**Background**

We build small warehouse trucks in welded steel and sell them through dealers. Their customers, small plants and stores, move pallets all day over the same few routes. They want a driverless low-lift pallet truck that they can put to work without an integrator. Dealers deliver, commission and repair it with hand tools.

**Goals**

- Carry 1,000 kg at a 600 mm load centre on 800 x 1,200 mm pallets to EN 13698, entered at the short side through openings 100 mm high.
- Raise the pallet at least 90 mm, for the rests at the stations, within 6 s.
- Travel at 1 m/s along the aisle; slower is accepted at stations.
- Work four hours on a charge.
- Let plant staff lay and change routes themselves.
- A truck that dies under load must be freed and its load lowered without power, even with its front against a wall.

**Constraints**

- No wider than the pallet (800 mm), and able to turn within a radius of 1,800 mm.
- At most 300 kg without load, for the dealers' tail lifts. Nothing exchanged in normal service may weigh over 25 kg, so that one fitter can lift it.
- Dry, level indoor floors, shared with people on foot. ISO 3691-4 applies: the truck must detect people in either direction of travel. Gaps that close must follow ISO 13854 for fingers and hands.
- 200 trucks a year. Making cost at most 14,000 euros each, for a dealer's selling price near 25,000.
- No single forming or moulding tool may cost over 15,000 euros, and two fitters assemble the trucks one at a time.

---

**1. What the load does**

With the forks up, the load's centre lies 980 mm behind the drive wheel and the rollers 1,248 mm. So 980/1,248, or 79%, of the load rests on two rollers: with the fork frame's share, about 4 kN each. The drive wheel gets the rest and most of the truck's weight, about 3.5 kN.

**2. One steered wheel, because the rollers can't steer**

Two driven wheels with different speeds would turn the truck about their own axle and drag the fixed rollers sideways. One steered drive wheel, turning 90 degrees each way, puts the turning centre on the roller line. The outer bumper corner then sweeps 1,514 mm with the forks up and 1,621 mm with them down. With only 60 degrees it would sweep about 1,950 mm, over the limit. Two sprung castors steady the drive frame; they carry about 250 N each, so the drive wheel keeps its grip.

**3. Getting under a pallet and lifting it level**

- The fork tops stand at 90 mm lowered and 208 mm raised. The pallet is met at 100 mm, so it rises 108 mm.
- A crank and two upper links, all 172 mm long, form a parallelogram that keeps the carriage upright. The crank also pushes two rods, which swing the roller arms down.
- Just off the floor an arm lies flat: 4 kN x 150 mm = 600 N m, on a 32 mm lever, puts about 19 kN into each rod. A 25 mm rod 840 mm long buckles at 56 kN, three times that.
- The forks are 6 mm plate folded to channels, about 14 kg each. Solid 30 mm bars would weigh 45 kg each and take the truck to about 310 kg.
- A rib runs 450 mm into each fork from the carriage and tapers to 14 mm, so the bending moment passes over gradually.

**4. Oil, because a dead truck must let go of its load**

An electric screw would lift as well, but without power someone would have to wind the load down. A single-acting cylinder needs one knob on its valve.

The load and about 125 kg of fork frame, battery and linkage take 1,125 x 9.81 x 118/122.5 = 10.6 kN on average. A 45 mm bore needs 67 bar for that, before friction. The relief valve opens at 100 bar, or 15.9 kN. At 31 mm/s the 122.5 mm stroke takes 4 s. A burst valve at the cylinder's port holds the load if the hose fails.

**5. Driving and steering in one unit**

- The 2.7 N m motor lies across the top of the wheel. Two spur stages, 96/17 x 65/13 = 28.2 to 1, run down beside it. They give about 72 N m, or 760 N at the 190 mm wheel. Rolling 1,250 kg at 2% takes 245 N. At 3,000 rpm the truck does 1.06 m/s.
- An upright motor on the deck would spare the moving cables, but it needs a bevel pair and takes the room of the electronics.
- The main bearing sits 5 mm from the tread's middle plane, so the axle hardly bends under the wheel load.
- Turning on the spot takes about 0.7 x 3.5 kN x 17.5 mm = 43 N m. The steering motor gives 27 N m x 110/26 = 114 N m before losses, through a crossed-roller slewing ring.
- The deck that carries this ring is screwed in, so that no weld warps the ring's seat.

**6. Stopping for people**

The 8 N m spring brake gives 226 N m at the wheel, or 2.4 kN. From 1 m/s that is 0.26 m if the tyre grips, after about 0.15 m of delay; I allow 0.5 m. A contact bumper with 19 mm of travel can't cover that. Two laser scanners therefore look out through slots at the front corners and guard 1.2 m. The bumper edge backs them up.

Forks first, there is only a photocell in each fork tip, to save cost, and the speed is held to 0.3 m/s. Those miss a leg, so before release safety scanners must also watch behind and beside the load; where they see past pallet and forks has to be worked out.

**7. Routes and energy**

Magnetic tape and floor tags can be laid by plant staff, and cost less than laser navigation. A second tape sensor at the rear of the drive frame gives the heading when the forks lead.

Four hours at an assumed 400 W is 1.6 kWh. A 48 V, 42 Ah lithium iron phosphate pack holds 2.0 kWh and weighs 21 kg. Lead-acid would weigh nearly 60 kg, too much for one fitter.

**8. Reaching the releases against a wall**

A 196 x 100 mm hatch in the left flank comes off by two thumb screws. Behind it are the brake's release handle and the lowering knob. The handle has no catch: let go, the brake closes.

**9. Leads that move**

The drive's cables rise through the slewing ring's bore, where a rubber clamp holds them, and twist in a loop above. The oil hose runs in one S-bend. The battery leads pass through a clip and a slack loop between the frames. All leads of the cap end in one plug.

**Making**

- *Frames:* mostly S355 plate, laser-cut, some of it folded, then welded. Pin holes are reamed in line after welding; shims behind the circlips take up the scatter.
- *Pins and shafts of the lift:* hardened shafting, cut and ground.
- *Gears:* hobbed, and case-hardened in the traction gearbox. Its case and lid are milled from aluminium, with the shaft seats of each cut in one set-up.
- *Cylinder:* turned parts around a honed tube. A spigot 18 mm long keeps the weld away from the honed bore.
- *Cover and cap:* vacuum-formed 4 mm ABS. An injection mould of this size is far beyond the tooling limit. Forming asks for 3 degrees of draft on the side walls and 5 under the cover's tool.
- *Bought:* motors, brake, bearings, wheels, castors, power pack, battery, sensors and safety relay.

**Assembly and service**

1. Weld, ream and coat the frames; press in the bushes.
2. Build the steered drive under its deck on the bench, lower it into the drive frame and screw it down.
3. Fit upper links, cylinder and power pack.
4. Fit rods, arms and crank to the fork frame, and join the frames by crank, links and ram. Level the forks at the rod threads.
5. Fit electronics, battery, skirt, cover and cap; the charging connector goes on last.

For a battery change the cap comes off by four screws and one plug, with the charging connector unscrewed too.

**Check against the brief**

The model still lacks four things called for here: the scanners behind and beside the load, the means of steering by hand, the gaiter, and the relay's check that nobody is near before the forks sink.

- *1,000 kg at 600 mm:* to be tested. Rollers (410 of 700 kg each) and drive wheel (360 of 800 kg) have margin. I estimate 110 MPa at the end of the fork rib's seam; S355 yields at 355, but the seam's fatigue life has to be worked out before release.
- *Pallet entry:* met in size, 90 mm into 100 mm high and 560 mm over the forks into 600 mm between the outer blocks. Whether the tape guides them within those 20 mm each side is to be tested.
- *Lift:* met, 108 mm for the 90 asked; the full stroke takes 4 s of the 6 allowed.
- *1 m/s:* met bumper first, where the relay allows 1 m/s and the motor could reach 1.06; 0.3 m/s forks first, or steered more than 15 degrees.
- *Four hours:* to be tested; it rests on the 400 W mean draw.
- *Routes by plant staff:* to be tested; tape and tags are laid by hand, but the software that reads them must be as simple.
- *Freeing a dead truck:* missed if the wheel stands steered, else to be tested. Someone must hold the handle up while the truck is moved, and there is no hand control to turn a steered wheel straight. Before release the truck needs a way to turn the steering by hand, without power and from the side. Lowering the full load by the knob is to be tested.
- *Width:* met, 708 of 800 mm. *Turning:* met, 1,621 of 1,800 mm at worst.
- *Mass:* about 250 of 300 kg by estimate, to be weighed. *Heaviest exchange part:* met, the battery with 21 of 25 kg.
- *Detecting people:* bumper first, to be tested. Forks first, missed: the photocells don't see a leg between or beside their beams, and nothing watches beside the load. The rest of ISO 3691-4, such as stability, is still to be assessed.
- *Closing gaps:* missed. Between cover and carriage 26 mm stay open raised and 78 mm lowered; that is enough for fingers, but a hand needs 100. Under the forks' arm pivots only 13 mm stay open when they are down, too little even for fingers. The cap's nose sinks to 37 mm above the touch screen, too little for a hand. A sounder warns before the forks move. Before release, a loose gaiter must keep hands out at the carriage. No hand's gap fits under forks 90 mm low, nor under the nose, so the relay must let the forks sink only while the scanners at both ends see nobody near, beside the cover too.
- *Two fitters, hand tools:* to be tried on the first truck. The traction gears are shrunk on, so how dealers replace them has to be worked out.
- *Cost:* not costed; parts and hours must be priced against the 14,000 euros before release. Tape guidance and formed covers serve it; scanners at one end only would too, but people need them at both.
- *Tool limit:* not costed; vacuum forming serves it, but the cover's and cap's tools need quotes under 15,000 euros each.

design.py (build123d, millimetres) builds the pieces and their assembly, and ends with product, the parts list, where each made piece names the folder of its shop programs. Its other words: bodies: what moves as one, the first standing still; joins: how the copies of a body hold; joints: a tree, each at 0 in the pose drawn; stops: copies that meet at the end of a range; loops: pins that close a linkage; couples: gears, screws, belts and cables; rolls: how it runs on the floor; springs: their two ends; cables: drawn only; order: each copy with the way it comes from, and how far; show: about six seconds of the product at work; along: threaded on before the wire is fixed; carries: the load of its use; yearly: how many are made in a year; spec: the ratings, loads, sizes and flows of such a product; drives: what moves each axis; tools: tool points with their payload; tolerances: datums, sizes and fits that matter, by piece. Part 1 of 5:

FILE: design.py
"""Low driverless pallet truck, 1,000 kg, forks raised. The bumper faces -y; left is -x."""

import functools
import math

from build123d import *


def sin(degrees):
    return math.sin(math.radians(degrees))


def cos(degrees):
    return math.cos(math.radians(degrees))


def tan(degrees):
    return math.tan(math.radians(degrees))


def polar(radius, degrees, centre=(0, 0)):
    return (centre[0] + radius * cos(degrees), centre[1] + radius * sin(degrees))


def ring_of(count, circle, start=0.0):
    return [polar(circle / 2, start + k * 360 / count) for k in range(count)]


def mirrored(half):
    """An outline or a set of places, with its mirror image across x = 0."""
    return [*half, *[(-p[0], *p[1:]) for p in reversed(half)]]


SIDES = (-1, 1)
ON_BASE = (Align.CENTER, Align.CENTER, Align.MIN)
UNDER_TOP = (Align.CENTER, Align.CENTER, Align.MAX)

# ---- Sizes ----
EDGE_BREAK = 0.3  # of the cut edges that a hand meets: milled on large pieces, tumbled on small ones; they are drawn square

# Cover: one sheet of ABS, drawn from the front over a tool that tapers toward the bumper
COVER_WALL = 4
COVER_FRONT, COVER_REAR, COVER_HEM = -235, 164, 163  # the rear edge stays 25 clear of the raised carriage, for fingers, ISO 13854
HOOD_HALF, HOOD_TOP, HOOD_SLOPE, HOOD_LEAN, HOOD_CROWN, HOOD_EDGE = 260, 459, 7.5, 2, 4500, 24
FLANK_HALF, FLANK_EDGE = 332, 14
FLANK_DRAFT, UNDER_DRAFT = 3, 5  # of all side walls, and of the tool's underside, so that the shrunk shell comes off
CHAMFER_X, CHAMFER_Y = 250, -150  # the corner facet's ends, on the front and on the flank
FLANK_REAR_Z, FLANK_HOOD_Z, FLANK_FRONT_Z, FLANK_TIP_Z, FLANK_RIDGE = 366, 408, 322, 292, (-135, 372)
TRAY_Z, TRAY_SLOPE, TRAY_HALF, TRAY_REAR, TRAY_WALL = 450, 4, 204, 112, 48
BLOCK_HALF, BLOCK_FRONT, BLOCK_REAR, BLOCK_TOP, BLOCK_LEAN, BLOCK_EDGE = 68, -130, 42, 584, 16, 20
BLOCK_CUT, BLOCK_NOTCH = 513, (488, 118, 84)  # behind the block its walls are cut down, and further under the cap's nose: floor, end, half width
BROW_NOSE, BROW_Z, BROW_BOW = -254, 398, 1250
LOUVRE_ZS, LOUVRE_HALF, LOUVRE_R, LOUVRE_SLOT = (227, 268, 309, 350), 192, 7.5, 6
SCREEN_AT, SCREEN_SIZE, SCREEN_RIM, ROUTED_CORNER = (136, 28), (124, 146), 9, 11
BEACON_AT, BEACON_D, BEACON_HIGH, BEACON_PLATE = (-140, -25), 70, 58, (116, 78)
BEACON_PLATE_T, BEACON_HOLE, BEACON_BOLTS = 2, 14, ring_of(3, 52, 90)
PANEL_HOLE = 22.3  # for 22 mm panel devices, IEC 60947-5-1
START_D, START_UP = 16, 96
COVER_SCREW_X, COVER_SCREW_BACK, COVER_SCREW_Z, COVER_SCREW_HIGH = 214, 22, 196, 300
COVER_SLEEVE, COVER_SLEEVE_HOLE, SLEEVE_FLANGE = (5.2, 7, 14, COVER_WALL), 10, 1  # bore, outside, flange, length; the wide holes take up the shrinkage
RIM_BLEND, FOOT_BLEND, BROW_BLEND, LOUVRE_BLEND = 12, 6, 4, 11
RUN_ON = 60  # the forming tools run on past the trimmed edges

# A hatch in the left flank opens by hand, over the brake's release handle and the lowering knob
HATCH_BACK, HATCH_Z, HATCH, HATCH_T, HATCH_SCREW_PITCH, INSERT_D = 180, 268, (196, 100), 3, 172, 5
HATCH_OPENING, HATCH_TILT = (144, 58), 44  # routed from above, with the shell on its hem and tilted so far; that makes it 84 high in the flank

# Cap
CAP_HEM, CAP_TOP, CAP_FLAT, CAP_PITCH, CAP_FALL, CAP_DRAFT = 634, 733, 50, 14, 4, 3
CAP_HALF, CAP_FRONT, CAP_REAR, NOSE_FRONT = 288, 183, 312, 36  # the cap ends in front of the carriage's back wall
CAP_PLAN = [(CAP_HALF, CAP_REAR), (-CAP_HALF, CAP_REAR), (-CAP_HALF, CAP_FRONT), (-208, CAP_FRONT), (-184, 62), (-80, NOSE_FRONT),
            (108, NOSE_FRONT), (116, CAP_FRONT), (CAP_HALF, CAP_FRONT)]
CAP_CORNER, CAP_EDGE, CAP_GAP = 20, 10, 0.5
NOSE_NOTCH, NOTCH_TOPS, NOTCH_R = (21, 114), {-1: 41, 1: 53}, 20  # in both sides of the nose, where it sinks over the hood; from the front hem, square to the roof
ARCH_R, ARCH_HIGH = 240, 10  # in the nose's front hem
CAP_SCREW_YS, CAP_SCREW_Z, CAP_TAPS = (220, 276), 643, (4, 11, 14)
CAP_SLEEVE, CAP_SLEEVE_HOLE, TOP_HALF = (4.3, 6, 11, 6.5), 7, 281.5  # the cap hangs on sleeves, clear of the top plate
STOP_AT, KEY_AT, GAUGE_AT, LEAD_AT = (-130, 240), (-190, 278), (-158, 112), (-196, 240)
LEAD_EYE = 20
CAP_SOCKET_AT, CAP_SOCKET, CAP_PLUG_LONG, CAP_PLUG_NOSE = (10, 205), (50, 26, 22), 36, (16, 20, 16)  # all leads of the cap end in one plug, on the top plate
CAP_SOCKET_HOLES = [(-18, 0), (2, 0)]

# Skirt and bumper
SKIRT_T, SKIRT_LOW, SKIRT_HIGH, SKIRT_REAR, SKIRT_BEND = 5, 30, 210, 160, 20
SKIRT_FRONT = COVER_FRONT + COVER_WALL
SKIRT_SCREW_XS, SKIRT_SCREW_Z = (-148, -54, 54, 148), 153
POST_BACK, POST_ZS, POST = 85, (101, 124), (30, 12)
EAR_WIDE, EAR_TOP = 40, COVER_SCREW_HIGH + 18  # the skirt's ends reach up to the cover's upper screws
BUMPER_HALF, BUMPER_FRONT, BUMPER_TOP, BUMPER_LOW, BUMPER_T = 354, -252, 95, 50, 3
BUMPER_WING, BUMPER_ROOT = -182, -135
EDGE_LONG, EDGE_Z, EDGE_FRONT, RAIL_DEEP, RAIL_HIGH = 700, 72, -285, 14, 42
RAIL_SCREW_XS = (-320, -110, 110, 320)
GUIDE_X, GUIDE_LONG, READER_X, READER_LONG, SENSOR_Z, LEAD_HOLE = 0, 150, -132, 84, 39, 10
REAR_GUIDE_Y, GUIDE_NECK = 150, 90  # a second tape sensor gives the heading when the forks lead

# A safety scanner in each front corner looks out over the bumper, through a slot in the skirt
SCAN_Z, SCAN_SLOT, SCAN_FRONT, SCAN_FACET = 109, 20, 140, 80  # from the corner, the slot runs so far along the front and along the facet
SCANNER_X, SCANNER_BACK, SCANNER_D, SCANNER_LOW, SCANNER_NECK, SCANNER_TOP = 226, -134, 80, -51, -15, 29  # heights from the scan plane
SCANNER_BOLTS, SCANNER_PORT, SCANNER_POST = mirrored([(22, -33)]), (48, -33, 18), (60, 8)

# Lift linkage, as (y, z)
STROKE, FORK_X = 118, 200
CRANK_SHAFT, CRANK_LONG, CRANK_UP, CRANK_LEVER, CRANK_LEAD = (255, 208), 172, 46, 39.5, 28
CRANK_PIVOT = polar(-CRANK_LONG, CRANK_UP, CRANK_SHAFT)
CRANK_PIN = polar(CRANK_LEVER, CRANK_LEAD - 90, CRANK_SHAFT)
CRANK_SWING = CRANK_UP - math.degrees(math.asin(sin(CRANK_UP) - STROKE / CRANK_LONG))
LINK_PIVOT, LINK_T, LINK_R = (46, 300), 15, 18
LINK_END = polar(CRANK_LONG, CRANK_UP, LINK_PIVOT)
ROLLER_D, ROLLER_LONG = 74, 93
ARM_PIVOT, ARM_LONG, ARM_LEVER, ARM_LEAD = (1095, ROLLER_D / 2 + STROKE), 150, 34, 33
ARM_DOWN = math.degrees(math.asin(STROKE / ARM_LONG))
ROLLER_AT = polar(ARM_LONG, -ARM_DOWN, ARM_PIVOT)
ARM_PIN = polar(ARM_LEVER, 90 - ARM_LEAD, ARM_PIVOT)
ROD_SPAN = math.dist(CRANK_PIN, ARM_PIN)
ROD_RISE = math.degrees(math.atan2(ARM_PIN[1] - CRANK_PIN[1], ARM_PIN[0] - CRANK_PIN[0]))
PLATE_T, JAW, EYE_W = 10, 11, 20  # paired plates stand JAW to each side of an eye
PIN_D, PIN_LONG, SHAFT_D, ARM_SHAFT_D, PIN_PLAY = 16, 50, 25, 20, 0.05
LINK_GROOVE, CYLINDER_GROOVE, END_PLAY = (15.2, 1.1), (19, 1.3), 1.1  # DIN 471 grooves: root, width; from each plate to its groove
PIN_SHIM, LEAD_IN = 1, 0.5  # the shims behind the circlips are picked, from none to 2 thick, to suit the welded plates
CRANK_TUBE_D, CRANK_TUBE_LONG, CRANK_SEAT = 40, 454, (SHAFT_D + 3, 25)
ARM_TUBE_D, ARM_TUBE_LONG, ARM_GAP, ARM_NOSE, AXLE_LONG = 34, 118, 98, 20, 120
ARM_BOSS_D, ARM_BOSS_LONG, BOSS_D = 36, 14, 36
ROD_D, ROD_THREAD, ROD_START, ROD_LONG, EYE_D, EYE_LONG, LOCK_NUT_T = 25, 22, 50, 660, 32, 76, 11  # M22 x 1.5
EYE_NECK, EYE_TAPPED, ROD_THREAD_LONG, EYE_NOSE = 32, 32, 46, 9  # the nose's bevel keeps the eye 2 clear of the crank tube
ROD_HEAD_LONG = ROD_SPAN - ROD_START - ROD_LONG

# Forks and carriage
FORK_TOP, FORK_LOW, FORK_WIDE, FORK_T, FORK_LONG, FORK_TAPER, FORK_NOSE = 208, 150, 160, 6, 1195, 130, 84
TIP_HIGH, TIP_BEND, FORK_BEND = 32, 8, 10
CARRIAGE_FRONT, CARRIAGE_REAR, WALL_T, SIDE_T = 190, 320, 6, 5
CARRIAGE_HALF, NECK_HALF, SHOULDER_LOW, SHOULDER_HIGH = 330, 283, 483, 540
INSIDE_FRONT, INSIDE_REAR = CARRIAGE_FRONT + WALL_T, CARRIAGE_REAR - WALL_T
BACKREST_TOP = 708  # the back wall rises behind the cap
FORK_TIP = CARRIAGE_REAR + FORK_LONG
HANGER_X, HANGER_T, FLOOR_Z, FLOOR_T, TOP_T = 229, 15, 243, 8, 15
HANGER_FOOT, HANGER_TOE = 450, 14  # the foot's length in the fork, and its height at the end
LUG_X, LUG_T, LUG_R, LUG_THROAT = 18.5, 12, 22, 54  # lowered, the ram lugs stay 25 clear of the gland, above it and behind it
HARNESS_AT, HARNESS_D, HANGER_HOLE, HANGER_HOLE_D = (271, 360), 44, (250, 596), 50
HARNESS = {"plus": (7, 1, -1), "minus": (7, -1, -1), "stop": (5, 1, 1), "signals": (6, -1, 1)}  # each lead's diameter, and its corner of the bundle
HARNESS_SPREAD, CLIP_SPREAD, CLIP_POST = 6.5, 3.7, (298, 75)
TUBE_X, TUBE_D, TUBE_WALL, TUBE_START, TUBE_LONG = 258, 10, 1, 330, 1040
BATTERY, BATTERY_Y, TIE_X, TIE_LONG, BAR_T = (410, 88, 320), 266, 216, 345, 5
HANDLE_X, HANDLE_LONG, HANDLE_HIGH, HANDLE_D = 75, 110, 42, 10
PALLET_SENSOR_AT = (-274, 225)  # sees the pallet's cross board arrive at the heel
BATTERY_TOP = FLOOR_Z + FLOOR_T + BATTERY[2]
JUNCTION_AT, CHARGE_AT, CHARGE_PITCH = (115, 588), (-260, 617), 19.1

# Lift cylinder, along its axis from the lower pin
CYLINDER_PIN, CYLINDER_LEAN, CYLINDER_OPEN, RAM_STROKE = (135, 274), 8.5, 424, 122.5
RAM_PIN = polar(CYLINDER_OPEN, 90 + CYLINDER_LEAN, CYLINDER_PIN)
BARREL_D, BORE, RAM_D, GLAND_THREAD = 55, 45, 35, 48  # M48 x 1.5
RELIEF_BAR, PROOF_BAR = 100, 150  # the rated load takes 76 bar; the valve opens before an overload harms the forks
RAM_FORCE = round(RELIEF_BAR / 10 * math.pi * BORE ** 2 / 4, -2)
BASE_TOP, BASE_SPIGOT, PORT_X, PORT_Z, PISTON_LONG, GLAND_LONG, GLAND_HEAD = 64, 18, 24.5, 31, 30, 28, 8  # the long spigot backs the seam, and keeps it away from the honed bore
PISTON_TOP = BASE_TOP + PISTON_LONG + RAM_STROKE
BARREL_LONG = PISTON_TOP + GLAND_LONG - BASE_TOP + BASE_SPIGOT
RAM_REACH = CYLINDER_OPEN - PISTON_TOP
CYLINDER_PIN_D, CYLINDER_PIN_LONG, PORT_D, PORT_PITCH = 20, 72, 13.157, 1.337  # the port is G 1/4
NIPPLE_LONG, FITTING_LONG, HOSE_END_LONG, HOSE_D, HOSE_BEND = 10, 20, 48, 13, 75  # SAE 100R17 hose of DN6 may be bent to 50
BASE_LOW, BASE_FLAT, BASE_LUG_R, BASE_WELL, GLAND_GRIP, SPANNER_DEEP, RAM_NOSE, SEAL_LEAD = -20, 21, 19, (25, 1), 18, 3.5, 20, 2.5
RAM_STUD, STUD_LONG, PISTON_TAPPED = (12, 1.75), 18, 21
SEAL_Z, STRIP_Z, VENT_Z = 4, 16, BARREL_LONG - GLAND_LONG - 2
PISTON_GROOVES = [(BORE - 10, SEAL_Z, SEAL_Z + 8), (BORE - 5, STRIP_Z, STRIP_Z + 10)]

# Drive frame
STEER_Y, STEER_RANGE = -60, 90
CHEEK_X, CHEEK_T, FRAME_FRONT, FRAME_REAR = 195, 10, -211, 165
SHELF_Z, SHELF_T, SHELF_REAR = 140, 8, 98
DECK_Z, DECK_T, DECK_REAR = 341, 15, 52
DECK_TOP, DECK_HALF = DECK_Z + DECK_T, CHEEK_X - 1
DECK_PAD, DECK_BOLT_X, DECK_BOLT_YS = (24, 40, 20), 182, (-191, 0)
DECK_BOLTS = [(s * DECK_BOLT_X, y) for s in SIDES for y in DECK_BOLT_YS]
LIFTING_EYE, LIFTING_EYE_D = (-175, 295), 30  # for a hook or a tow rope
BEAM, BEAM_WALL, BEAM_TOP, FRONT_BAR = 60, 5, 248, (15, 40)
CASTOR_AT, CASTOR_BOLTS, CASTOR_D, CASTOR_TRAIL = (243, -50), (66, 80), 75, 20
PACK_AT, PACK_BOLTS, HOSE_HOLE, HOSE_HOLE_D = (262, 25), 44, (46, 258), 38
LIMIT_R, LIMIT_LEAD, LIMIT_SUNK = 75, 11.5, 0.5  # the link's edge passes each sensor's middle 3 mm before it comes to rest
LIMITS = [polar(LIMIT_R, a, LINK_PIVOT) for a in (CRANK_UP + LIMIT_LEAD, CRANK_UP - CRANK_SWING - LIMIT_LEAD)]
LEFT_DUCT, RIGHT_DUCT, DUCT_D, TRAY_EYE_D, GROMMET_WALL = (-160, -150), (165, -75), 32, 60, 4

# Screws of the cable ties that keep the leads off the floor and out of the steered drive's way
RISER_STRAPS, RUN_STRAPS = [(-130, 200), (-130, 250)], [(60, 178), (-40, 178)]  # in the cheeks
SKIRT_STRAPS, GUIDE_STRAPS, BEAM_STRAP, TRAY_STRAPS = [(-52, 54), (-112, 54)], [(0, 85), (0, 150)], (95, -10), [(80, 66), (145, 66)]
BUNDLES = {"Lead tie": 4, "Pair tie": 9, "Bundle tie": 11, "Motor lead tie": 18}  # what each is drawn round

# Steering
RING_BORE, RING_OD, RING_T, RING_STEP, RING_PITCH, RING_IN, RING_OUT, RING_HOLES, RING_SINK = 90, 210, 25, 3, 147.5, 112, 187, 12, 8.6  # RU148
RING_SEAT, RING_TOP, SHIM_T = RING_OD + 0.05, DECK_Z + RING_STEP, 3  # the seat is H7
RING_Z = RING_TOP - RING_T
YOKE_TOP = RING_Z - SHIM_T
STEER_MODULE, STEER_TEETH, STEER_PINION, STEER_FACE, STEER_ANGLE = 2.5, 110, 26, 20, -36
STEER_MOTOR_AT = polar(STEER_MODULE * (STEER_TEETH + STEER_PINION) / 2, STEER_ANGLE)
STEER_GEAR_Z, SPACER_D, CABLE_BORE, SPIGOT, STEER_PILOT = DECK_TOP + 5, 136, 70, 5, (40, 4)
PINION_PLAY = 0.02  # H7/g6: the keyed pinion slides onto the gear motor and its end screw clamps it, so that no press loads the reducer's bearings
PEG_R, PEG_D, PEG_ANGLE, PEG_SWING = 112, 18, STEER_ANGLE + 180, 94
YOKE_T, CLOCK_PIN, CLOCK_HOLE = 20, (8, 70), (8.2, 8)  # a dowel in place of one screw clocks the steering gear to the wheel
CAM_R, CAM_WIDE, CAM_T, CAM_ANGLE, CAM_HALF, CAM_GAP, CAM_TAPS = 88, 24, 6, -5, 15, 2, (5, 13, 16)  # it lies under its sensor while the wheel is within CAM_HALF of straight
CAM_SCREWS, CAM_AT = [polar(CAM_R, CAM_ANGLE + s * CAM_HALF / 2) for s in SIDES], polar(CAM_R, CAM_ANGLE, (0, STEER_Y))
RISERS = {"power": (11, 12, 0), "encoder": (6, -12, 0), "brake": (4, -4, 22), "release": (5, 0, -22)}  # each cable's diameter, and its place in the ring's bore
CLAMP_Z, CLAMP_T, CLAMP_GRIP = 312, 20, 1  # the rubber is squeezed into the bore

# Traction gearbox: u across, v up from the wheel's axle, w out from the case's back
WHEEL_D, WHEEL_W, WHEEL_PILOT, WHEEL_CIRCLE = 190, 70, 50, 72
CASE_X, CASE_WALL, CASE_DEEP, GASKET_T, LID_T, LID_RIM = 39, 17, 60, 0.5, 17, 9
CASE_R, CASE_TOP, CASE_TOP_HALF = 80, YOKE_TOP - YOKE_T - WHEEL_D / 2, 56
FINAL_MODULE, FINAL_PINION, FINAL_TEETH, FINAL_SHIFT, FINAL_FACE = 2, 13, 65, 0.3, 20
FIRST_MODULE, FIRST_PINION, FIRST_TEETH, FIRST_FACE = 1.25, 17, 96, 16
BACKLASH, SEAT_GRIP = 0.08, 0.012  # bearing seats are m5
FINAL_GRIP, FIRST_GRIP = 0.04, 0.035  # the gears are shrunk on, so that reversing doesn't hammer their keys
COUNTER_V = FINAL_MODULE * (FINAL_PINION + FINAL_TEETH) / 2
MOTOR_V = COUNTER_V + FIRST_MODULE * (FIRST_PINION + FIRST_TEETH) / 2
COUNTER_W, FIRST_W, FINAL_W, LID_W = 5, 19, 36.5, CASE_DEEP + GASKET_T
HUB_W, HUB_T = -WHEEL_W / 2 - CASE_X + 10, 10
SNOUT_W, SNOUT_D, SNOUT_FLANGE, SNOUT_SPIGOT, SNOUT_BOLTS, MAIN_BEARING_W = -52, 76, 104, 64, ring_of(6, 90), -42
MOTOR_LONG, MOTOR_PILOT, MOTOR_CIRCLE, MOTOR_NOSE, MOTOR_PIN_W = 115, 80, 115, 18, 9
MOTOR_BOLTS = [(u, MOTOR_V + v) for u, v in ring_of(4, MOTOR_CIRCLE, 45)]
LID_BOLTS = mirrored([(52.5, -52.5), (72, 20), (69, 105), (38, 165)])
LID_DOWELS, FILLER_AT = [(72, 58), (-73, -15)], (30, 122)
YOKE_BOLTS, YOKE_DOWELS = [(CASE_X + 42, u) for u in (-30, 0, 30)], [(CASE_X + 28, u) for u in (-46, 46)]
SPIGOT_SEAT, COUNTER_SEAT, COUNTER_RELIEF, PINION_WAY = (SNOUT_SPIGOT, 0, 0), (40, COUNTER_V, COUNTER_W), (33, COUNTER_V, COUNTER_W - 1.5), (26, MOTOR_V, 0)  # d, v, floor
ANVIL_WAY, SEALING_CAP_T = (22, COUNTER_V, 0), 4  # an anvil backs the countershaft through the case while its second bearing is pressed on; a cap then shuts the way
MOTOR_RECESS, LID_SEATS, LID_SEAT_DEEP, LID_RELIEF = 3.5, [(47, 0), (40, COUNTER_V)], 12.4, (7, 14)
BACK_TAPS, LID_TAPS, YOKE_TAPS, LID_REAMS, YOKE_REAMS = (6, 11.5, 13.5), (5, 13, 16), (10, 22, 26), (6, 13), (8, 15)  # size, depth of the thread, depth of the drill
DOWEL_PLAY = 0.05  # dowels are tight in the case, and slide in lid and yoke plate
BRAKE_D, BRAKE_LONG, BRAKE_CIRCLE, BRAKE_FLANGE, BRAKE_GAP, BRAKE_BORE = 103, 49.8, 90, 7, 7, 31
RELEASE_W, RELEASE_LONG, RELEASE_SWING, RELEASE_TURN = 35, 65, 12, 30  # the stirrup is turned up, so that the drive wheel comes off past it
STIRRUP, STIRRUP_PIN = (55, 3, 12), 6  # inner radius, thickness, width
PULL_AT, PULL_LONG, PULL_ARM, PULL_SWING, PULL_OUT, PULL_STOP = (0, 315), 85, 23, 34, 10.5, 48  # the release handle on the left cheek; it draws the cable 13.5
PULL_HOLES, PULL_BASE_T = [(30, 15), (30, 40)], 3
HUB_KEYWAYS, KEY_PLAY = {5: 2.3, 6: 2.8, 8: 3.3}, 0.06  # DIN 6885: depth in the hub, by width; the width is D10

# Electrics: (place on its plate, body size, turned by); each stands on a flange with screws at its ends
PANEL, PANEL_AT, PANEL_BOLTS = (310, 125, 5), (0, 222), (260, 105)
POST_HIGH = 40
SHELF_TRAY_Z, TRAY_T, GUARD_Y, TRAY_POSTS = DECK_TOP + POST_HIGH, 4, 86, mirrored([(162, -198), (180, 25)])
FLANGE_T, FLANGE_EAR = 4, 10
TRACTION_DRIVE = ((45, 0), (130, 96, 45), 0)
CONTACTOR = ((-60, 0), (50, 38, 50), 90)
CONTROL_FUSE, PRECHARGE, STEERING_FUSE = (((u, 0), (56, 18, 22), 90) for u in (-98, -120, -142))
STEERING_DRIVE = ((118, -140), (100, 72, 32), 0)
CONVERTER = ((-110, -95), (70, 50, 28), 0)
SAFETY_RELAY = ((110, -10), (96, 70, 24), 0)
RADIO = ((0, 8), (60, 40, 20), 0)
SOUNDER = ((-90, 12), (40, 40, 22), 0)
BOARD_AT, BOARD, BOARD_HOLES, BOARD_RISE = (-35, -164), (130, 76, 1.6), (122, 68), 8
PLUG_ROW = 30
PLUG_ROWS = {1: {"supply": -51, "sounder": -40, "beacon": -29, "radio": -16, "screen": 0, "safety": 24, "drives": 48},
             -1: {"guide": -49, "reader": -34, "pack": -16, "raised": 0, "lowered": 13, "carriage": 29, "rear guide": 47}}
PLUGS = {name: (x, row * PLUG_ROW) for row, places in PLUG_ROWS.items() for name, x in places.items()}
STUD_D, STUD_HIGH, DRIVE_STUDS, CONTACTOR_STUD, FUSE_STUD = 8, 8, [(-50, -25), (-50, 25)], 15, 18
TERMINALS = {"plus": (112, -32), "minus": (150, 32), "charge plus": (-112, -32), "charge minus": (-192, -32), "pilot": (-180, 32), "gauge": (-80, -32), "key": (-140, 32)}
CUBE_FUSE, CUBE_REACH, CUBE_BAR = (22, 22, 14), 28, 4  # a terminal fuse stands beside its terminal, on a short bar
JUNCTION, CHARGE_PLUG, SENSOR_DEEP, SENSOR_HIGH, PROBE_LONG = (100, 50, 14), (36.6, 48, 24), 15, 18, 45
PACK_D, PACK_Z, PACK_BLOCK, PACK_MOTOR, PACK_TANK = 88, 47, (90, 50, 95), 135, 115


# ---- Sketches that several pieces share ----
def rounded(corners):
    """A polygon from (x, y) or (x, y, radius)."""
    with BuildSketch(mode=Mode.PRIVATE) as outline:
        Polygon(*[c[:2] for c in corners], align=None)
        for c in corners:
            if len(c) == 3:
                fillet(outline.vertices().sort_by_distance((*c[:2], 0))[0], c[2])
    return outline.sketch if outline.face().normal_at().Z > 0 else Sketch([-outline.face()])


def lever(*ends):
    """A belt round circles (centre, radius), listed anticlockwise."""
    corners = []
    for (a, ra), (b, rb) in zip(ends, ends[1:] + ends[:1]):
        out = math.degrees(math.atan2(b[1] - a[1], b[0] - a[0]) - math.acos((ra - rb) / math.dist(a, b)))
        corners += [polar(ra, out, a), polar(rb, out, b)]
    with BuildSketch(mode=Mode.PRIVATE) as outline:
        Polygon(*corners, align=None)
        for centre, radius in ends:
            with Locations(centre):
                Circle(radius)
    return outline.sketch


def turned(outside, inside=None, edge=0.5):
    """Half section about z from steps (diameter, from, to). Corners are chamfered, but not those of a groove."""
    def flank(steps, way):
        grooves = [k for k in range(1, len(steps) - 1) if way * steps[k][0] < min(way * steps[k - 1][0], way * steps[k + 1][0])]
        points = []
        for k, (d, z0, z1) in enumerate(steps):
            for z, along, other in ((z0, 1, k - 1), (z1, -1, k + 1)):
                proud = not 0 <= other < len(steps) or other not in grooves and way * (d - steps[other][0]) > 3 * edge
                corner = [(d / 2 - way * edge, z), (d / 2, z + along * edge)][::along] if proud and d else [(d / 2, z)]
                points += corner
        return points
    inside = inside or [(0, outside[0][1], outside[-1][2])]
    return Plane.XZ * rounded(flank(outside, 1) + flank(inside, -1)[::-1])


def toothed(module, teeth, shift=0.0):
    """Involute spur teeth of 20 degrees, with one tooth on +x."""
    pitch = module * teeth / 2
    base, tip, root = pitch * cos(20), pitch + module * (1 + shift), pitch - module * (1.25 - shift)
    involute = lambda r: math.degrees(math.sqrt((r / base) ** 2 - 1) - math.acos(base / r))
    half = math.degrees((module * (math.pi / 2 + 2 * shift * tan(20)) - BACKLASH) / (2 * pitch)) + involute(pitch)
    start = max(base, root)
    curve = [(r, half - involute(r)) for r in (start + (tip - start) * f for f in (0, 0.1, 0.3, 0.6, 1))]
    edges = []
    for a in (k * 360 / teeth for k in range(teeth)):
        foot, top = curve[0][1], curve[-1][1]
        for way in SIDES:
            edges.append(Edge.make_spline([Vector(polar(r, a + way * t)) for r, t in curve]))
            if start > root:
                edges.append(Edge.make_line(polar(root, a + way * foot), polar(start, a + way * foot)))
        edges.append(Edge.make_three_point_arc(*(polar(tip, a + t) for t in (-top, 0, top))))
        edges.append(Edge.make_three_point_arc(*(polar(root, a + t) for t in (foot, 180 / teeth, 360 / teeth - foot))))
    face = Face(Wire(edges))
    return face if face.normal_at().Z > 0 else -face


def strip(points, thickness, radius):
    """The edge of a folded strip: points run along one face, and the metal lies to their left. radius is inside each bend."""
    path = [Vector(p) for p in points]
    ways = [(b - a).normalized() for a, b in zip(path, path[1:])]
    lefts = [Vector(-w.Y, w.X) for w in ways]
    near, far = [], []
    for k, p in enumerate(path):
        a, b = lefts[max(k - 1, 0)], lefts[min(k, len(lefts) - 1)]
        q, turn = p + (a + b) * (thickness / (1 + a.dot(b))), a.cross(b).Z
        near.append((p.X, p.Y, radius + thickness * (turn > 0)) if turn else (p.X, p.Y))
        far.append((q.X, q.Y, radius + thickness * (turn < 0)) if turn else (q.X, q.Y))
    return rounded(near + far[::-1])


def holes(d, *places):
    with BuildSketch(mode=Mode.PRIVATE) as sketch:
        with Locations(*places):
            Circle(d / 2)
    return sketch.sketch


def grid(centre, pitch):
    return [(centre[0] + i * pitch[0] / 2, centre[1] + j * pitch[1] / 2) for i in SIDES for j in SIDES]


def drilled(d, depth, thread=None, thread_depth=0):
    """What a drill, and a tap after it, take out of a blind hole that runs down from z = 0."""
    mouth = [(thread / 2, 0), (thread / 2, -thread_depth), (d / 2, -thread_depth)] if thread else [(d / 2, 0)]
    with BuildPart(mode=Mode.PRIVATE) as hole:
        revolve(Plane.XZ * rounded([(0, 0), *mouth, (d / 2, -depth), (0, -depth - d / 2 / tan(59))]), Axis.Z)
    return hole.part


def blind_thread(d, thread_depth, depth):
    return drilled({4: 3.3, 5: 4.2, 6: 5, 10: 8.5, 12: 10.3}[d], depth, d, thread_depth)


def pin_holes(d, thick, *places):
    """Reamed holes through a plate that stands on z = 0, with a lead-in at both ends."""
    r, mouth = d / 2, d / 2 + LEAD_IN
    with BuildPart(mode=Mode.PRIVATE) as hole:
        revolve(Plane.XZ * rounded([(0, 0), (mouth, 0), (r, LEAD_IN), (r, thick - LEAD_IN), (mouth, thick), (0, thick)]), Axis.Z)
    return [Pos(*p) * hole.part for p in places or [(0, 0)]]


def up(z):
    return Pos(0, 0, z)


def under(z):
    """At z, turned over: for what is screwed or pushed in from below."""
    return Pos(0, 0, z) * Rot(180, 0, 0)


def facing(point, way, x_dir=None):
    """A place whose z looks along way."""
    return Plane(point, x_dir=x_dir, z_dir=way).location


def across(x, place=(0, 0), way=1, turn=0):
    """A place at (y, z) whose z runs across the truck, and whose x points to the forks."""
    return facing((x, *place), (way, 0, 0), (0, 1, 0)) * Rot(0, 0, turn)


def upright(y, place=(0, 0)):
    """A place at (x, z) whose z looks toward the bumper."""
    return facing((place[0], y, place[1]), (0, -1, 0), (1, 0, 0))


# ---- Cover and cap ----
def facet(a, b, c):
    """The plane through three corners that run anticlockwise, seen from outside."""
    return Plane(a, z_dir=(Vector(b) - Vector(a)).cross(Vector(c) - Vector(a)))


def both_sides(plane):
    o, n = plane.origin, plane.z_dir
    return [plane, Plane((-o.X, o.Y, o.Z), z_dir=(-n.X, n.Y, n.Z))]


def flank_x(y, inset=0.0):
    return FLANK_HALF - (COVER_REAR - y) * tan(FLANK_DRAFT) - inset / cos(FLANK_DRAFT)


def on_flank(side, back, z, inset=0.0):
    y = COVER_REAR - back
    return facing((side * flank_x(y), y, z), (side * cos(FLANK_DRAFT), -sin(FLANK_DRAFT), 0), (side * sin(FLANK_DRAFT), cos(FLANK_DRAFT), 0)) * Pos(0, 0, -inset)


TRAY_FLOOR = Plane((0, COVER_FRONT, TRAY_Z), x_dir=(1, 0, 0), z_dir=(0, -sin(TRAY_SLOPE), cos(TRAY_SLOPE)))
BLOCK_FACE = Plane((0, BLOCK_FRONT, TRAY_Z), x_dir=(1, 0, 0), z_dir=(0, -cos(BLOCK_LEAN), sin(BLOCK_LEAN)))
CAP_ROOF = Plane((0, NOSE_FRONT, CAP_TOP), x_dir=(1, 0, 0), z_dir=(0, sin(CAP_FALL), cos(CAP_FALL)))


def on_tray(x, y):
    return TRAY_FLOOR.location * Pos(x, (y - COVER_FRONT) / cos(TRAY_SLOPE))


def on_cap(x, y):
    """A place on the cap's left slope."""
    return CAP_ROOF.location * Pos(x, y - NOSE_FRONT, (x + CAP_FLAT) * tan(CAP_PITCH)) * Rot(0, -CAP_PITCH, 0)


START_PLACE = BLOCK_FACE.location * Pos(0, START_UP)
SCREEN_SCREWS = [on_tray(*SCREEN_AT) * Pos(*p) for p in grid((0, 0), [s - SCREEN_RIM for s in SCREEN_SIZE])]
COVER_SCREWS = [*[upright(COVER_FRONT, (s * COVER_SCREW_X, COVER_SCREW_Z)) for s in SIDES], *[on_flank(s, COVER_SCREW_BACK, z) for z in (COVER_SCREW_Z, COVER_SCREW_HIGH) for s in SIDES]]
CAP_SCREWS = [across(s * (TOP_HALF + CAP_SLEEVE[3]), (y, CAP_SCREW_Z), s) for s in SIDES for y in CAP_SCREW_YS]
BEACON_SCREWS = [on_tray(*BEACON_AT) * Pos(*p) for p in BEACON_BOLTS]
HATCH_PLACE, HATCH_HOLES = on_flank(-1, HATCH_BACK, HATCH_Z), [(s * HATCH_SCREW_PITCH / 2, 0) for s in SIDES]
HATCH_SCREWS, HATCH_CUT = [HATCH_PLACE * Pos(*p) for p in HATCH_HOLES], HATCH_PLACE * up(-COVER_WALL / 2) * Rot(90 - HATCH_TILT, 0, 0)
COVER_HOLES = [(BEACON_HOLE, [on_tray(*BEACON_AT)]), (4.5, BEACON_SCREWS), (START_D + 0.2, [START_PLACE]), (3.4, SCREEN_SCREWS), (COVER_SLEEVE_HOLE, COVER_SCREWS),
               (INSERT_D, HATCH_SCREWS)]
CAP_HOLES = [(PANEL_HOLE, [on_cap(*p) for p in (STOP_AT, KEY_AT, GAUGE_AT)]), (LEAD_EYE, [on_cap(*LEAD_AT)]), (CAP_SLEEVE_HOLE, CAP_SCREWS)]


def cover_blank(top):
    with BuildPart(mode=Mode.PRIVATE) as block:
        with Locations((0, COVER_REAR + RUN_ON, COVER_HEM - RUN_ON)):
            Box(800, 700, top - COVER_HEM + RUN_ON, align=(Align.CENTER, Align.MAX, Align.MIN))
    return block.part


def skin_edges(part):
    return [e for e in part.edges() if e.center().Y < COVER_REAR + RUN_ON - 1 and e.center().Z > COVER_HEM - RUN_ON + 1]


def creases(skin):
    """The edges of the skin that are still sharp."""
    sides = {edge: [] for edge in skin_edges(skin)}
    for face in skin.faces():
        for edge in face.edges():
            if edge in sides and edge.length > 0.01:
                sides[edge].append(face.normal_at(edge @ 0.5))
    return [edge for edge, normals in sides.items() if len(normals) == 2 and normals[0].get_angle(normals[1]) > 3]


def hood(inset):
    """The middle of the cover: a crowned top that rises to the rear, with a tray sunk into it."""
    side = Plane((HOOD_HALF, COVER_FRONT, COVER_HEM), z_dir=(1, -tan(FLANK_DRAFT), tan(HOOD_LEAN)))
    grown = inset * tan(TRAY_WALL / 2)
    with BuildPart() as tray:
        with BuildSketch(TRAY_FLOOR.offset(-inset)):
            with Locations((0, TRAY_REAR - COVER_FRONT + grown)):
                Rectangle(2 * (TRAY_HALF + grown), 500, align=(Align.CENTER, Align.MAX))
        extrude(amount=80, taper=TRAY_WALL - 90)
        fillet([e for e in tray.edges() if TRAY_FLOOR.to_local_coords(e.center()).Z < 60 and e.center().Y > COVER_FRONT], 8 + inset)
    with BuildPart() as body:
        with BuildSketch(Plane((0, COVER_FRONT, HOOD_TOP), x_dir=(1, 0, 0), z_dir=(0, -cos(HOOD_SLOPE), -sin(HOOD_SLOPE)))):
            with Locations((0, -HOOD_CROWN)):
                Circle(HOOD_CROWN - inset)
        extrude(amount=600, both=True)
        add(cover_blank(BLOCK_TOP), mode=Mode.INTERSECT)
        for plane in (Plane.XZ.offset(-COVER_FRONT), *both_sides(side)):
            split(bisect_by=plane.offset(-inset), keep=Keep.BOTTOM)
        fillet(skin_edges(body), HOOD_EDGE - inset)
        add(tray.part, mode=Mode.SUBTRACT)
        fillet(creases(body), RIM_BLEND - inset)
    return body.part


def flanks(inset):
    """The two faceted cheeks, which fall toward the front corners."""
    front, corner = (CHAMFER_X - 3, SKIRT_FRONT), (flank_x(CHAMFER_Y), CHAMFER_Y)
    facets = [Plane(on_flank(1, 0, 0)),
              facet((*front, 0), (*corner, 0), (*corner, FLANK_TIP_Z)),
              facet((FLANK_HALF, COVER_REAR, FLANK_REAR_Z), (HOOD_HALF, COVER_REAR, FLANK_HOOD_Z), (*corner, FLANK_FRONT_Z)),
              facet((*front, FLANK_TIP_Z), (*corner, FLANK_TIP_Z), (HOOD_HALF, *FLANK_RIDGE))]
    with BuildPart() as body:
        add(cover_blank(FLANK_HOOD_Z + 12 - inset))
        for plane in (Plane.XZ.offset(-COVER_FRONT - 6), *(p for f in facets for p in both_sides(f))):
            split(bisect_by=plane.offset(-inset), keep=Keep.BOTTOM)
        fillet([e for e in skin_edges(body) if max(abs(v.X) for v in e.vertices()) > HOOD_HALF + 20], FLANK_EDGE - inset)
    return body.part


def centre_block(inset):
    side = Plane((BLOCK_HALF, BLOCK_REAR, TRAY_Z), z_dir=(1, -tan(FLANK_DRAFT), tan(CAP_DRAFT)))
    top = Plane((0, BLOCK_REAR, BLOCK_TOP), z_dir=TRAY_FLOOR.z_dir)
    with BuildPart() as body:
        add(cover_blank(BLOCK_TOP + RUN_ON))
        for plane in (BLOCK_FACE, top, *both_sides(side)):
            split(bisect_by=plane.offset(-inset), keep=Keep.BOTTOM)
        fillet(skin_edges(body), BLOCK_EDGE - inset)
        split(bisect_by=Plane.XY.offset(TRAY_Z - 30))
    return body.part


def brow(inset):
    """A bow over the louvres that runs out toward both corners."""
    axis = Axis((0, BROW_NOSE + BROW_BOW, 0), (0, 0, 1))
    with BuildSketch(Plane.YZ) as section:
        add(rounded([(BROW_NOSE + 70, BROW_Z - 50), (BROW_NOSE + 70, TRAY_Z - 2), (BROW_NOSE + 12, TRAY_Z - 4, 26), (BROW_NOSE - 2, BROW_Z, 11), (BROW_NOSE + 40, BROW_Z - 30)]))
        if inset:
            offset(amount=-inset, kind=Kind.INTERSECTION)
    with BuildPart() as body:
        revolve(section.sketch.rotate(axis, -11), axis, 22)
    return body.part


@functools.cache
def cover_skin(inset):
    """The cover as a solid; inset by the wall, it is the forming tool."""
    middle, bulges = hood(inset), [(flanks(inset), FOOT_BLEND), (centre_block(inset), FOOT_BLEND), (brow(inset), BROW_BLEND)]
    with BuildPart() as skin:
        add(middle)
        for bulge, blend in bulges:
            add(bulge)
            fillet(creases(skin), blend + inset)
        with BuildPart(mode=Mode.SUBTRACT):
            with Locations(*[across(0, (COVER_FRONT - 1, z)) for z in LOUVRE_ZS]):
                Cylinder(LOUVRE_R + inset, 2 * LOUVRE_HALF, rotation=(0, 0, 180))
            with Locations(*[across(s * LOUVRE_HALF, (COVER_FRONT - 1, z)) for z in LOUVRE_ZS for s in SIDES]):
                Sphere(LOUVRE_R + inset, rotation=(0, 0, 180))
        fillet(creases(skin), LOUVRE_BLEND - inset)
        split(bisect_by=Plane((0, COVER_REAR + RUN_ON, COVER_HEM - RUN_ON + 2), z_dir=(0, sin(UNDER_DRAFT), cos(UNDER_DRAFT))))
    return skin.part


def make_cover():
    outside, inside = cover_skin(0), cover_skin(COVER_WALL)
    with BuildPart() as cover:
        add(outside)
        add(inside, mode=Mode.SUBTRACT)
        split(bisect_by=Plane.XY.offset(COVER_HEM))
        split(bisect_by=Plane.XZ.offset(-COVER_REAR))
        with Locations((0, BLOCK_REAR, BLOCK_CUT)):
            Box(3 * BLOCK_HALF, 200, 200, align=(Align.CENTER, Align.MIN, Align.MIN), mode=Mode.SUBTRACT)
        floor, end, half = BLOCK_NOTCH
        with Locations((0, BLOCK_REAR, floor)):
            Box(2 * half, end - BLOCK_REAR, 100, align=(Align.CENTER, Align.MIN, Align.MIN), mode=Mode.SUBTRACT)
        with BuildSketch(Plane.XZ.offset(-COVER_FRONT)):
            with Locations(*[(0, z) for z in LOUVRE_ZS]):
                SlotCenterToCenter(2 * LOUVRE_HALF, LOUVRE_SLOT)
        extrude(amount=-20, mode=Mode.SUBTRACT)
        with BuildSketch(Plane(on_tray(*SCREEN_AT))):
            RectangleRounded(*[s - 2 * SCREEN_RIM for s in SCREEN_SIZE], ROUTED_CORNER)
        extrude(amount=-2 * COVER_WALL, mode=Mode.SUBTRACT)
        with BuildSketch(Plane(HATCH_CUT)):
            RectangleRounded(*HATCH_OPENING, ROUTED_CORNER)
        extrude(amount=HATCH_OPENING[1], both=True, mode=Mode.SUBTRACT)
        for d, places in COVER_HOLES:
            with Locations(*places):
                Cylinder(d / 2, 3 * COVER_WALL, mode=Mode.SUBTRACT)
    return cover.part


def make_hatch():
    with BuildPart() as hatch:
        with BuildSketch():
            RectangleRounded(*HATCH, ROUTED_CORNER)
            add(holes(4.5, *HATCH_HOLES), mode=Mode.SUBTRACT)
        extrude(amount=HATCH_T)
    return hatch.part


def cap_plan(inset):
    with BuildSketch(mode=Mode.PRIVATE) as plan:
        add(rounded([(*p, CAP_CORNER) for p in CAP_PLAN]))
        offset(amount=-inset)
    return plan.sketch


@functools.cache
def cap_skin(inset):
    """The cap as a solid; inset by the wall, it is the forming tool."""
    drop, below = (400 - CAP_FLAT) * tan(CAP_PITCH), 10
    with BuildPart() as roof:
        with BuildSketch(Plane(CAP_ROOF.origin, x_dir=(1, 0, 0), z_dir=-CAP_ROOF.y_dir)):
            add(rounded(mirrored([(400, -200), (400, -drop), (CAP_FLAT, 0, 300)])))
            if inset:
                offset(amount=-inset, kind=Kind.INTERSECTION)
        extrude(amount=400, both=True)
    with BuildPart() as skin:
        with BuildSketch(Plane.XY.offset(CAP_HEM - below)):
            add(cap_plan(inset / cos(CAP_DRAFT) - below * tan(CAP_DRAFT)))
        extrude(amount=CAP_TOP - CAP_HEM + 2 * below, dir=(0, 0, 1), taper=CAP_DRAFT)
        add(roof.part, mode=Mode.INTERSECT)
        walls = [f for f in skin.faces() if abs(f.normal_at().Z) < 0.2]
        fillet([e for f in walls for e in f.edges() if e.bounding_box().min.Z > CAP_HEM], CAP_EDGE - inset)
    return skin.part


CAP_TRIM = Pos(0, NOSE_FRONT, CAP_HEM) * Rot(-CAP_FALL, 0, 0)
ARCH_AT = (0, CAP_GAP + ARCH_HIGH - ARCH_R)


def nose_notch(side):
    """As (y, z) of CAP_TRIM; it runs on below the hem."""
    (front, rear), top = NOSE_NOTCH, NOTCH_TOPS[side]
    return rounded([(front, -10), (rear, -10), (rear, top, NOTCH_R), (front, top, NOTCH_R)])


def make_cap():
    outside, inside = cap_skin(0), cap_skin(COVER_WALL)
    with BuildPart() as cap:
        add(outside)
        add(inside, mode=Mode.SUBTRACT)
        split(bisect_by=Plane.XY.offset(CAP_HEM + CAP_GAP))
        for side in SIDES:
            extrude(CAP_TRIM * (Plane.YZ * nose_notch(side)), side * CAP_HALF, mode=Mode.SUBTRACT)
        extrude(CAP_TRIM * upright(0) * holes(2 * ARCH_R, ARCH_AT), 2 * COVER_WALL, both=True, mode=Mode.SUBTRACT)
        for d, places in CAP_HOLES:
            with Locations(*places):
                Cylinder(d / 2, 3 * COVER_WALL, mode=Mode.SUBTRACT)
    return cap.part


def make_beacon_plate():
    with BuildPart() as plate:
        with BuildSketch():
            RectangleRounded(*BEACON_PLATE, 8)
            add([holes(BEACON_HOLE, (0, 0)), holes(4.5, *BEACON_BOLTS)], mode=Mode.SUBTRACT)
        extrude(amount=BEACON_PLATE_T)
    return plate.part


# ---- Skirt and bumper ----
SKIRT_CORNERS = [(CHAMFER_X - 9, SKIRT_FRONT), (flank_x(CHAMFER_Y + 3, COVER_WALL), CHAMFER_Y + 3), (flank_x(SKIRT_REAR, COVER_WALL), SKIRT_REAR)]
SKIRT_PATH = [*[(-x, y) for x, y in reversed(SKIRT_CORNERS)], *SKIRT_CORNERS]
SKIRT_SCREWS = [*[upright(SKIRT_FRONT, (x, SKIRT_SCREW_Z)) for x in SKIRT_SCREW_XS], *[on_flank(s, POST_BACK, z, COVER_WALL) for s in SIDES for z in POST_ZS]]
SENSOR_SCREWS = [(x + s * (long / 2 - 10), SENSOR_Z) for x, long in ((GUIDE_X, GUIDE_LONG), (READER_X, READER_LONG)) for s in SIDES]


def scan_slots():
    corner, far = (Vector(*p, SCAN_Z) for p in SKIRT_CORNERS[:2])
    with BuildPart(mode=Mode.PRIVATE) as slots:
        for way, long in ((Vector(-1, 0, 0), SCAN_FRONT), ((far - corner).normalized(), SCAN_FACET)):
            with BuildSketch(Plane(corner, x_dir=way, z_dir=way.cross(Vector(0, 0, 1)))):
                with Locations(((long - SCAN_SLOT) / 2, 0)):
                    SlotCenterToCenter(long, SCAN_SLOT)
            extrude(amount=2 * SKIRT_T, both=True)
        mirror(about=Plane.YZ)
    return slots.part


def make_skirt():
    with BuildPart() as skirt:
        with BuildSketch(Plane.XY.offset(SKIRT_LOW)):
            add(strip(SKIRT_PATH, SKIRT_T, SKIRT_BEND))
        extrude(amount=EAR_TOP - SKIRT_LOW)
        with BuildSketch(Plane.YZ):
            ear = SKIRT_REAR - EAR_WIDE
            add(rounded([(COVER_FRONT, SKIRT_HIGH), (ear - 20, SKIRT_HIGH, 20), (ear, EAR_TOP, 10), (COVER_REAR, EAR_TOP), (COVER_REAR, EAR_TOP + 10), (COVER_FRONT, EAR_TOP + 10)]))
        extrude(amount=FLANK_HALF, both=True, mode=Mode.SUBTRACT)
        add(scan_slots(), mode=Mode.SUBTRACT)
        leads = [upright(SKIRT_FRONT, p) for p in ((GUIDE_X, SENSOR_Z + 2), (READER_X, SENSOR_Z + 2), (0, EDGE_Z))]
        for d, places in ((9, SKIRT_SCREWS), (5, COVER_SCREWS), (5, [upright(SKIRT_FRONT, p) for p in (*SENSOR_SCREWS, *SKIRT_STRAPS)]), (LEAD_HOLE, leads)):
            with Locations(*places):
                Cylinder(d / 2, 4 * SKIRT_T, mode=Mode.SUBTRACT)
    return skirt.part


BUMPER_PATH = [(BUMPER_ROOT, BUMPER_TOP), (BUMPER_FRONT, BUMPER_TOP), (BUMPER_FRONT, BUMPER_LOW)]


def make_bumper_carrier():
    """A deck that wraps round the skirt's corners, with its front folded down for the rail."""
    with BuildPart() as carrier:
        with BuildSketch(Plane.YZ):
            add(strip(BUMPER_PATH, BUMPER_T, BUMPER_T))
        extrude(amount=BUMPER_HALF, both=True)
        with BuildSketch():
            add(rounded(mirrored([(BUMPER_HALF, BUMPER_FRONT - 10), (BUMPER_HALF, BUMPER_WING, 20), (flank_x(BUMPER_ROOT, -4), BUMPER_ROOT)])))
            add(rounded([(*p, SKIRT_BEND + SKIRT_T) if p[1] < 0 else p for p in SKIRT_PATH]), mode=Mode.SUBTRACT)
        extrude(amount=BUMPER_TOP, mode=Mode.INTERSECT)
        with BuildSketch(Plane.XZ.offset(-BUMPER_FRONT)):
            add([holes(5.5, *[(x, EDGE_Z) for x in RAIL_SCREW_XS]), holes(LEAD_HOLE, (0, EDGE_Z))])
        extrude(amount=-BUMPER_T, mode=Mode.SUBTRACT)
    return carrier.part


# ---- Drive frame ----
CHEEK_TAPS = [*RISER_STRAPS, *RUN_STRAPS, *[(PULL_AT[0] - u, PULL_AT[1] + v) for u, v in PULL_HOLES]]

def make_cheek():
    y, z = CRANK_PIVOT
    with BuildPart() as cheek:
        with BuildSketch():
            add(rounded([(FRAME_FRONT, SHELF_Z + SHELF_T), (SHELF_REAR + 6, SHELF_Z + SHELF_T, 5), (SHELF_REAR + 6, z - 30, 28), (FRAME_REAR, z - 30, 28), (FRAME_REAR, 290, 20),
                         (118, DECK_TOP + 22, 12), (72, DECK_TOP + 22, 12), (DECK_REAR, DECK_TOP + 7, 12), (FRAME_FRONT, DECK_TOP + 7, 6)]))
            with Locations((-50, 240)):
                RectangleRounded(110, 90, 20, mode=Mode.SUBTRACT)
            add([holes(BOSS_D, CRANK_PIVOT), holes(12, LINK_PIVOT, *LIMITS), holes(6, *grid(PANEL_AT, PANEL_BOLTS)), holes(HOSE_HOLE_D, HOSE_HOLE),
                 holes(LIFTING_EYE_D, LIFTING_EYE), holes(5, *CHEEK_TAPS)], mode=Mode.SUBTRACT)
        extrude(amount=CHEEK_T)
    return cheek.part


def make_pivot_boss():
    with BuildPart() as boss:
        revolve(turned([(BOSS_D - 0.2, 0, EYE_W)], [(PIN_D + 2, 0, EYE_W)]), Axis.Z)
    return boss.part


def from_axis(place):
    return (place[0], place[1] - STEER_Y)


STEER_MOTOR_BOLTS = [polar(26, STEER_ANGLE + 45 + 90 * k, STEER_MOTOR_AT) for k in range(4)]
OUTER_BOLTS, INNER_BOLTS = (ring_of(RING_HOLES, circle, 180 / RING_HOLES) for circle in (RING_OUT, RING_IN))
CLOCK_AT, *INNER_SCREWS = INNER_BOLTS


def make_deck():
    """About the steering axis. The slewing ring and the steering motor are located in its underside; it is screwed in, so that no weld warps their seats."""
    front, rear, notch = FRAME_FRONT - STEER_Y, DECK_REAR - STEER_Y, LINK_T + 6
    with BuildPart() as deck:
        with BuildSketch():
            add(rounded(mirrored([(DECK_HALF, front), (DECK_HALF, rear - 12), (CHEEK_X - notch, rear - 12, 6), (CHEEK_X - notch, rear + 6)])))
            add([holes(RING_PITCH + 14.5, (0, 0)), holes(24, STEER_MOTOR_AT), holes(DUCT_D, from_axis(LEFT_DUCT), from_axis(RIGHT_DUCT)), holes(8, *OUTER_BOLTS),
                 holes(10, polar(PEG_R, PEG_ANGLE)), holes(6, *map(from_axis, TRAY_POSTS)), holes(11, *map(from_axis, DECK_BOLTS))], mode=Mode.SUBTRACT)
        extrude(amount=DECK_T)
        extrude(holes(RING_SEAT, (0, 0)), RING_STEP, mode=Mode.SUBTRACT)
        extrude(holes(STEER_PILOT[0], STEER_MOTOR_AT), STEER_PILOT[1], mode=Mode.SUBTRACT)
        with Locations(*[(*p, DECK_T) for p in STEER_MOTOR_BOLTS]):
            CounterSinkHole(5.5 / 2, 11.2 / 2, counter_sink_angle=90)
    return deck.part


def make_deck_pad():
    """About its screw; the cheek lies toward +x."""
    wide, long, thick = DECK_PAD
    with BuildPart() as pad:
        with BuildSketch():
            with Locations((CHEEK_X - DECK_BOLT_X - wide / 2, 0)):
                Rectangle(wide, long)
            Circle(5, mode=Mode.SUBTRACT)
        extrude(amount=thick)
    return pad.part


CASTOR_HOLES = grid(CASTOR_AT, CASTOR_BOLTS)
PACK_HOLES = [(PACK_AT[0] + s * PACK_BOLTS / 2, PACK_AT[1]) for s in SIDES]


def make_castor_shelf():
    inside = COVER_WALL + SKIRT_T + 1
    with BuildPart() as shelf:
        with BuildSketch():
            add(rounded([(CHEEK_X - 6, FRAME_FRONT), (CHAMFER_X - 2, FRAME_FRONT, 10), (flank_x(CHAMFER_Y + 8, inside), CHAMFER_Y + 8, 25),
                         (flank_x(SHELF_REAR, inside), SHELF_REAR), (CHEEK_X - 6, SHELF_REAR)]))
            add([holes(8, *CASTOR_HOLES), holes(9, *PACK_HOLES), holes(6, CLIP_POST)], mode=Mode.SUBTRACT)
        extrude(amount=SHELF_T)
    return shelf.part


def make_skirt_post():
    """Hangs under the shelf; its outer face is z = 0, and y = 0 lies midway between its holes."""
    wide, thick = POST
    with BuildPart() as post:
        with BuildSketch():
            Rectangle(wide, 2 * (SHELF_Z - sum(POST_ZS) / 2))
            add(holes(8, *[(0, z - sum(POST_ZS) / 2) for z in POST_ZS]), mode=Mode.SUBTRACT)
        extrude(amount=-thick)
    return post.part


def make_scanner_post():
    """Hangs under the shelf; the scanner's back lies on z = 0, and y = 0 is its scan plane."""
    wide, thick = SCANNER_POST
    with BuildPart() as post:
        with BuildSketch():
            add(rounded(mirrored([(wide / 2, SCANNER_LOW, 5), (wide / 2, SHELF_Z - SCAN_Z)])))
            add(holes(6.6, *SCANNER_BOLTS), mode=Mode.SUBTRACT)
        extrude(amount=-thick)
    return post.part


GUIDE_SCREWS = [(x, z) for x, z in SENSOR_SCREWS if abs(x - GUIDE_X) < GUIDE_LONG / 2]


def make_guide_plate():
    """Hangs under the cylinder beam, and carries the rear tape sensor on z = 0."""
    with BuildPart() as plate:
        with BuildSketch():
            add(rounded(mirrored([(GUIDE_LONG / 2, SKIRT_LOW, 3), (GUIDE_LONG / 2, SKIRT_LOW + 25, 20), (GUIDE_NECK / 2, BEAM_TOP - BEAM)])))
            add([holes(5, *GUIDE_SCREWS, *GUIDE_STRAPS), holes(LEAD_HOLE, (GUIDE_X, SENSOR_Z + 2))], mode=Mode.SUBTRACT)
        extrude(amount=-SKIRT_T)
    return plate.part


def make_front_bar():
    with BuildPart() as bar:
        with BuildSketch():
            Rectangle(2 * (CHEEK_X + CHEEK_T), FRONT_BAR[1])
            add(holes(8, *[(x, 0) for x in SKIRT_SCREW_XS]), mode=Mode.SUBTRACT)
        extrude(amount=FRONT_BAR[0])
    return bar.part


def make_cylinder_beam():
    with BuildPart() as beam:
        with BuildSketch(Plane.YZ):
            RectangleRounded(BEAM, BEAM, 1.5 * BEAM_WALL)
            RectangleRounded(BEAM - 2 * BEAM_WALL, BEAM - 2 * BEAM_WALL, 0.5 * BEAM_WALL, mode=Mode.SUBTRACT)
        extrude(amount=CHEEK_X, both=True)
        Cylinder(3, BEAM, align=UNDER_TOP, mode=Mode.SUBTRACT)  # vent for welding
        extrude(holes(5, BEAM_STRAP), -BEAM, mode=Mode.SUBTRACT)
    return beam.part


def make_cylinder_lug():
    with BuildPart() as lug:
        with BuildSketch():
            Circle(BASE_LUG_R)
            Rectangle(2 * BASE_LUG_R, CYLINDER_PIN[1] - BEAM_TOP, align=(Align.CENTER, Align.MAX))
        extrude(amount=LUG_T)
        add(pin_holes(CYLINDER_PIN_D, LUG_T), mode=Mode.SUBTRACT)
    return lug.part


# ---- Fork frame ----
TAPER_Y = FORK_TIP - FORK_TAPER
TIP_PATH = mirrored([(FORK_WIDE / 2, TAPER_Y + 1.8), (FORK_NOSE / 2, FORK_TIP)])
PHOTOCELL_Z, TUBE_Z, LOBE_Z = FORK_TOP - 19, FORK_TOP - FORK_T - TUBE_D / 2, ARM_PIVOT[1] - ARM_BOSS_D / 2 - 4
FORK_PATH = mirrored([(FORK_WIDE / 2, LOBE_Z), (FORK_WIDE / 2, FORK_TOP)])
HEAD_WINDOW, ROLLER_WINDOW = (ARM_PIVOT[0] - 10, 110), (ARM_PIVOT[0] + ARM_LONG, 144)  # middle, length


def make_fork():
    """A channel with windows over the rod's head and the roller. Its top runs on into the tip."""
    half, pivot_y = FORK_WIDE / 2, ARM_PIVOT[0]
    with BuildPart() as fork:
        with BuildSketch(Plane.XZ.offset(-INSIDE_REAR)):
            add(strip(FORK_PATH, FORK_T, FORK_BEND))
        extrude(amount=INSIDE_REAR - TAPER_Y)
        with BuildSketch(Plane.YZ):
            add(rounded([(INSIDE_REAR, FORK_TOP), (INSIDE_REAR, FORK_LOW), (pivot_y - 75, FORK_LOW, 40), (pivot_y - 25, LOBE_Z, 40), (pivot_y + 25, LOBE_Z, 40),
                         (pivot_y + 75, FORK_LOW, 40), (TAPER_Y, FORK_LOW), (TAPER_Y, FORK_TOP)]))
            add(holes(ARM_SHAFT_D, ARM_PIVOT), mode=Mode.SUBTRACT)
        extrude(amount=half, both=True, mode=Mode.INTERSECT)
        with BuildSketch(Plane.XY.offset(FORK_TOP)):
            add(rounded([(*p, TIP_BEND + FORK_T) if p[1] == FORK_TIP else p for p in TIP_PATH]))
            offset(amount=-FORK_T, kind=Kind.INTERSECTION)
            with Locations((0, TAPER_Y)):
                Rectangle(FORK_WIDE - 2 * (FORK_BEND + FORK_T), 4 * FORK_T)  # reliefs at the ends of both bends
        extrude(amount=-FORK_T)
        with BuildSketch(Plane.XY.offset(FORK_TOP)):
            with Locations((0, HEAD_WINDOW[0])):
                RectangleRounded(56, HEAD_WINDOW[1], 12)
            middle, long = ROLLER_WINDOW
            add(rounded(mirrored([(36, middle - long / 2, 10), (52, middle, 150), (36, middle + long / 2, 10)])))
        extrude(amount=-FORK_T, mode=Mode.SUBTRACT)
    return fork.part
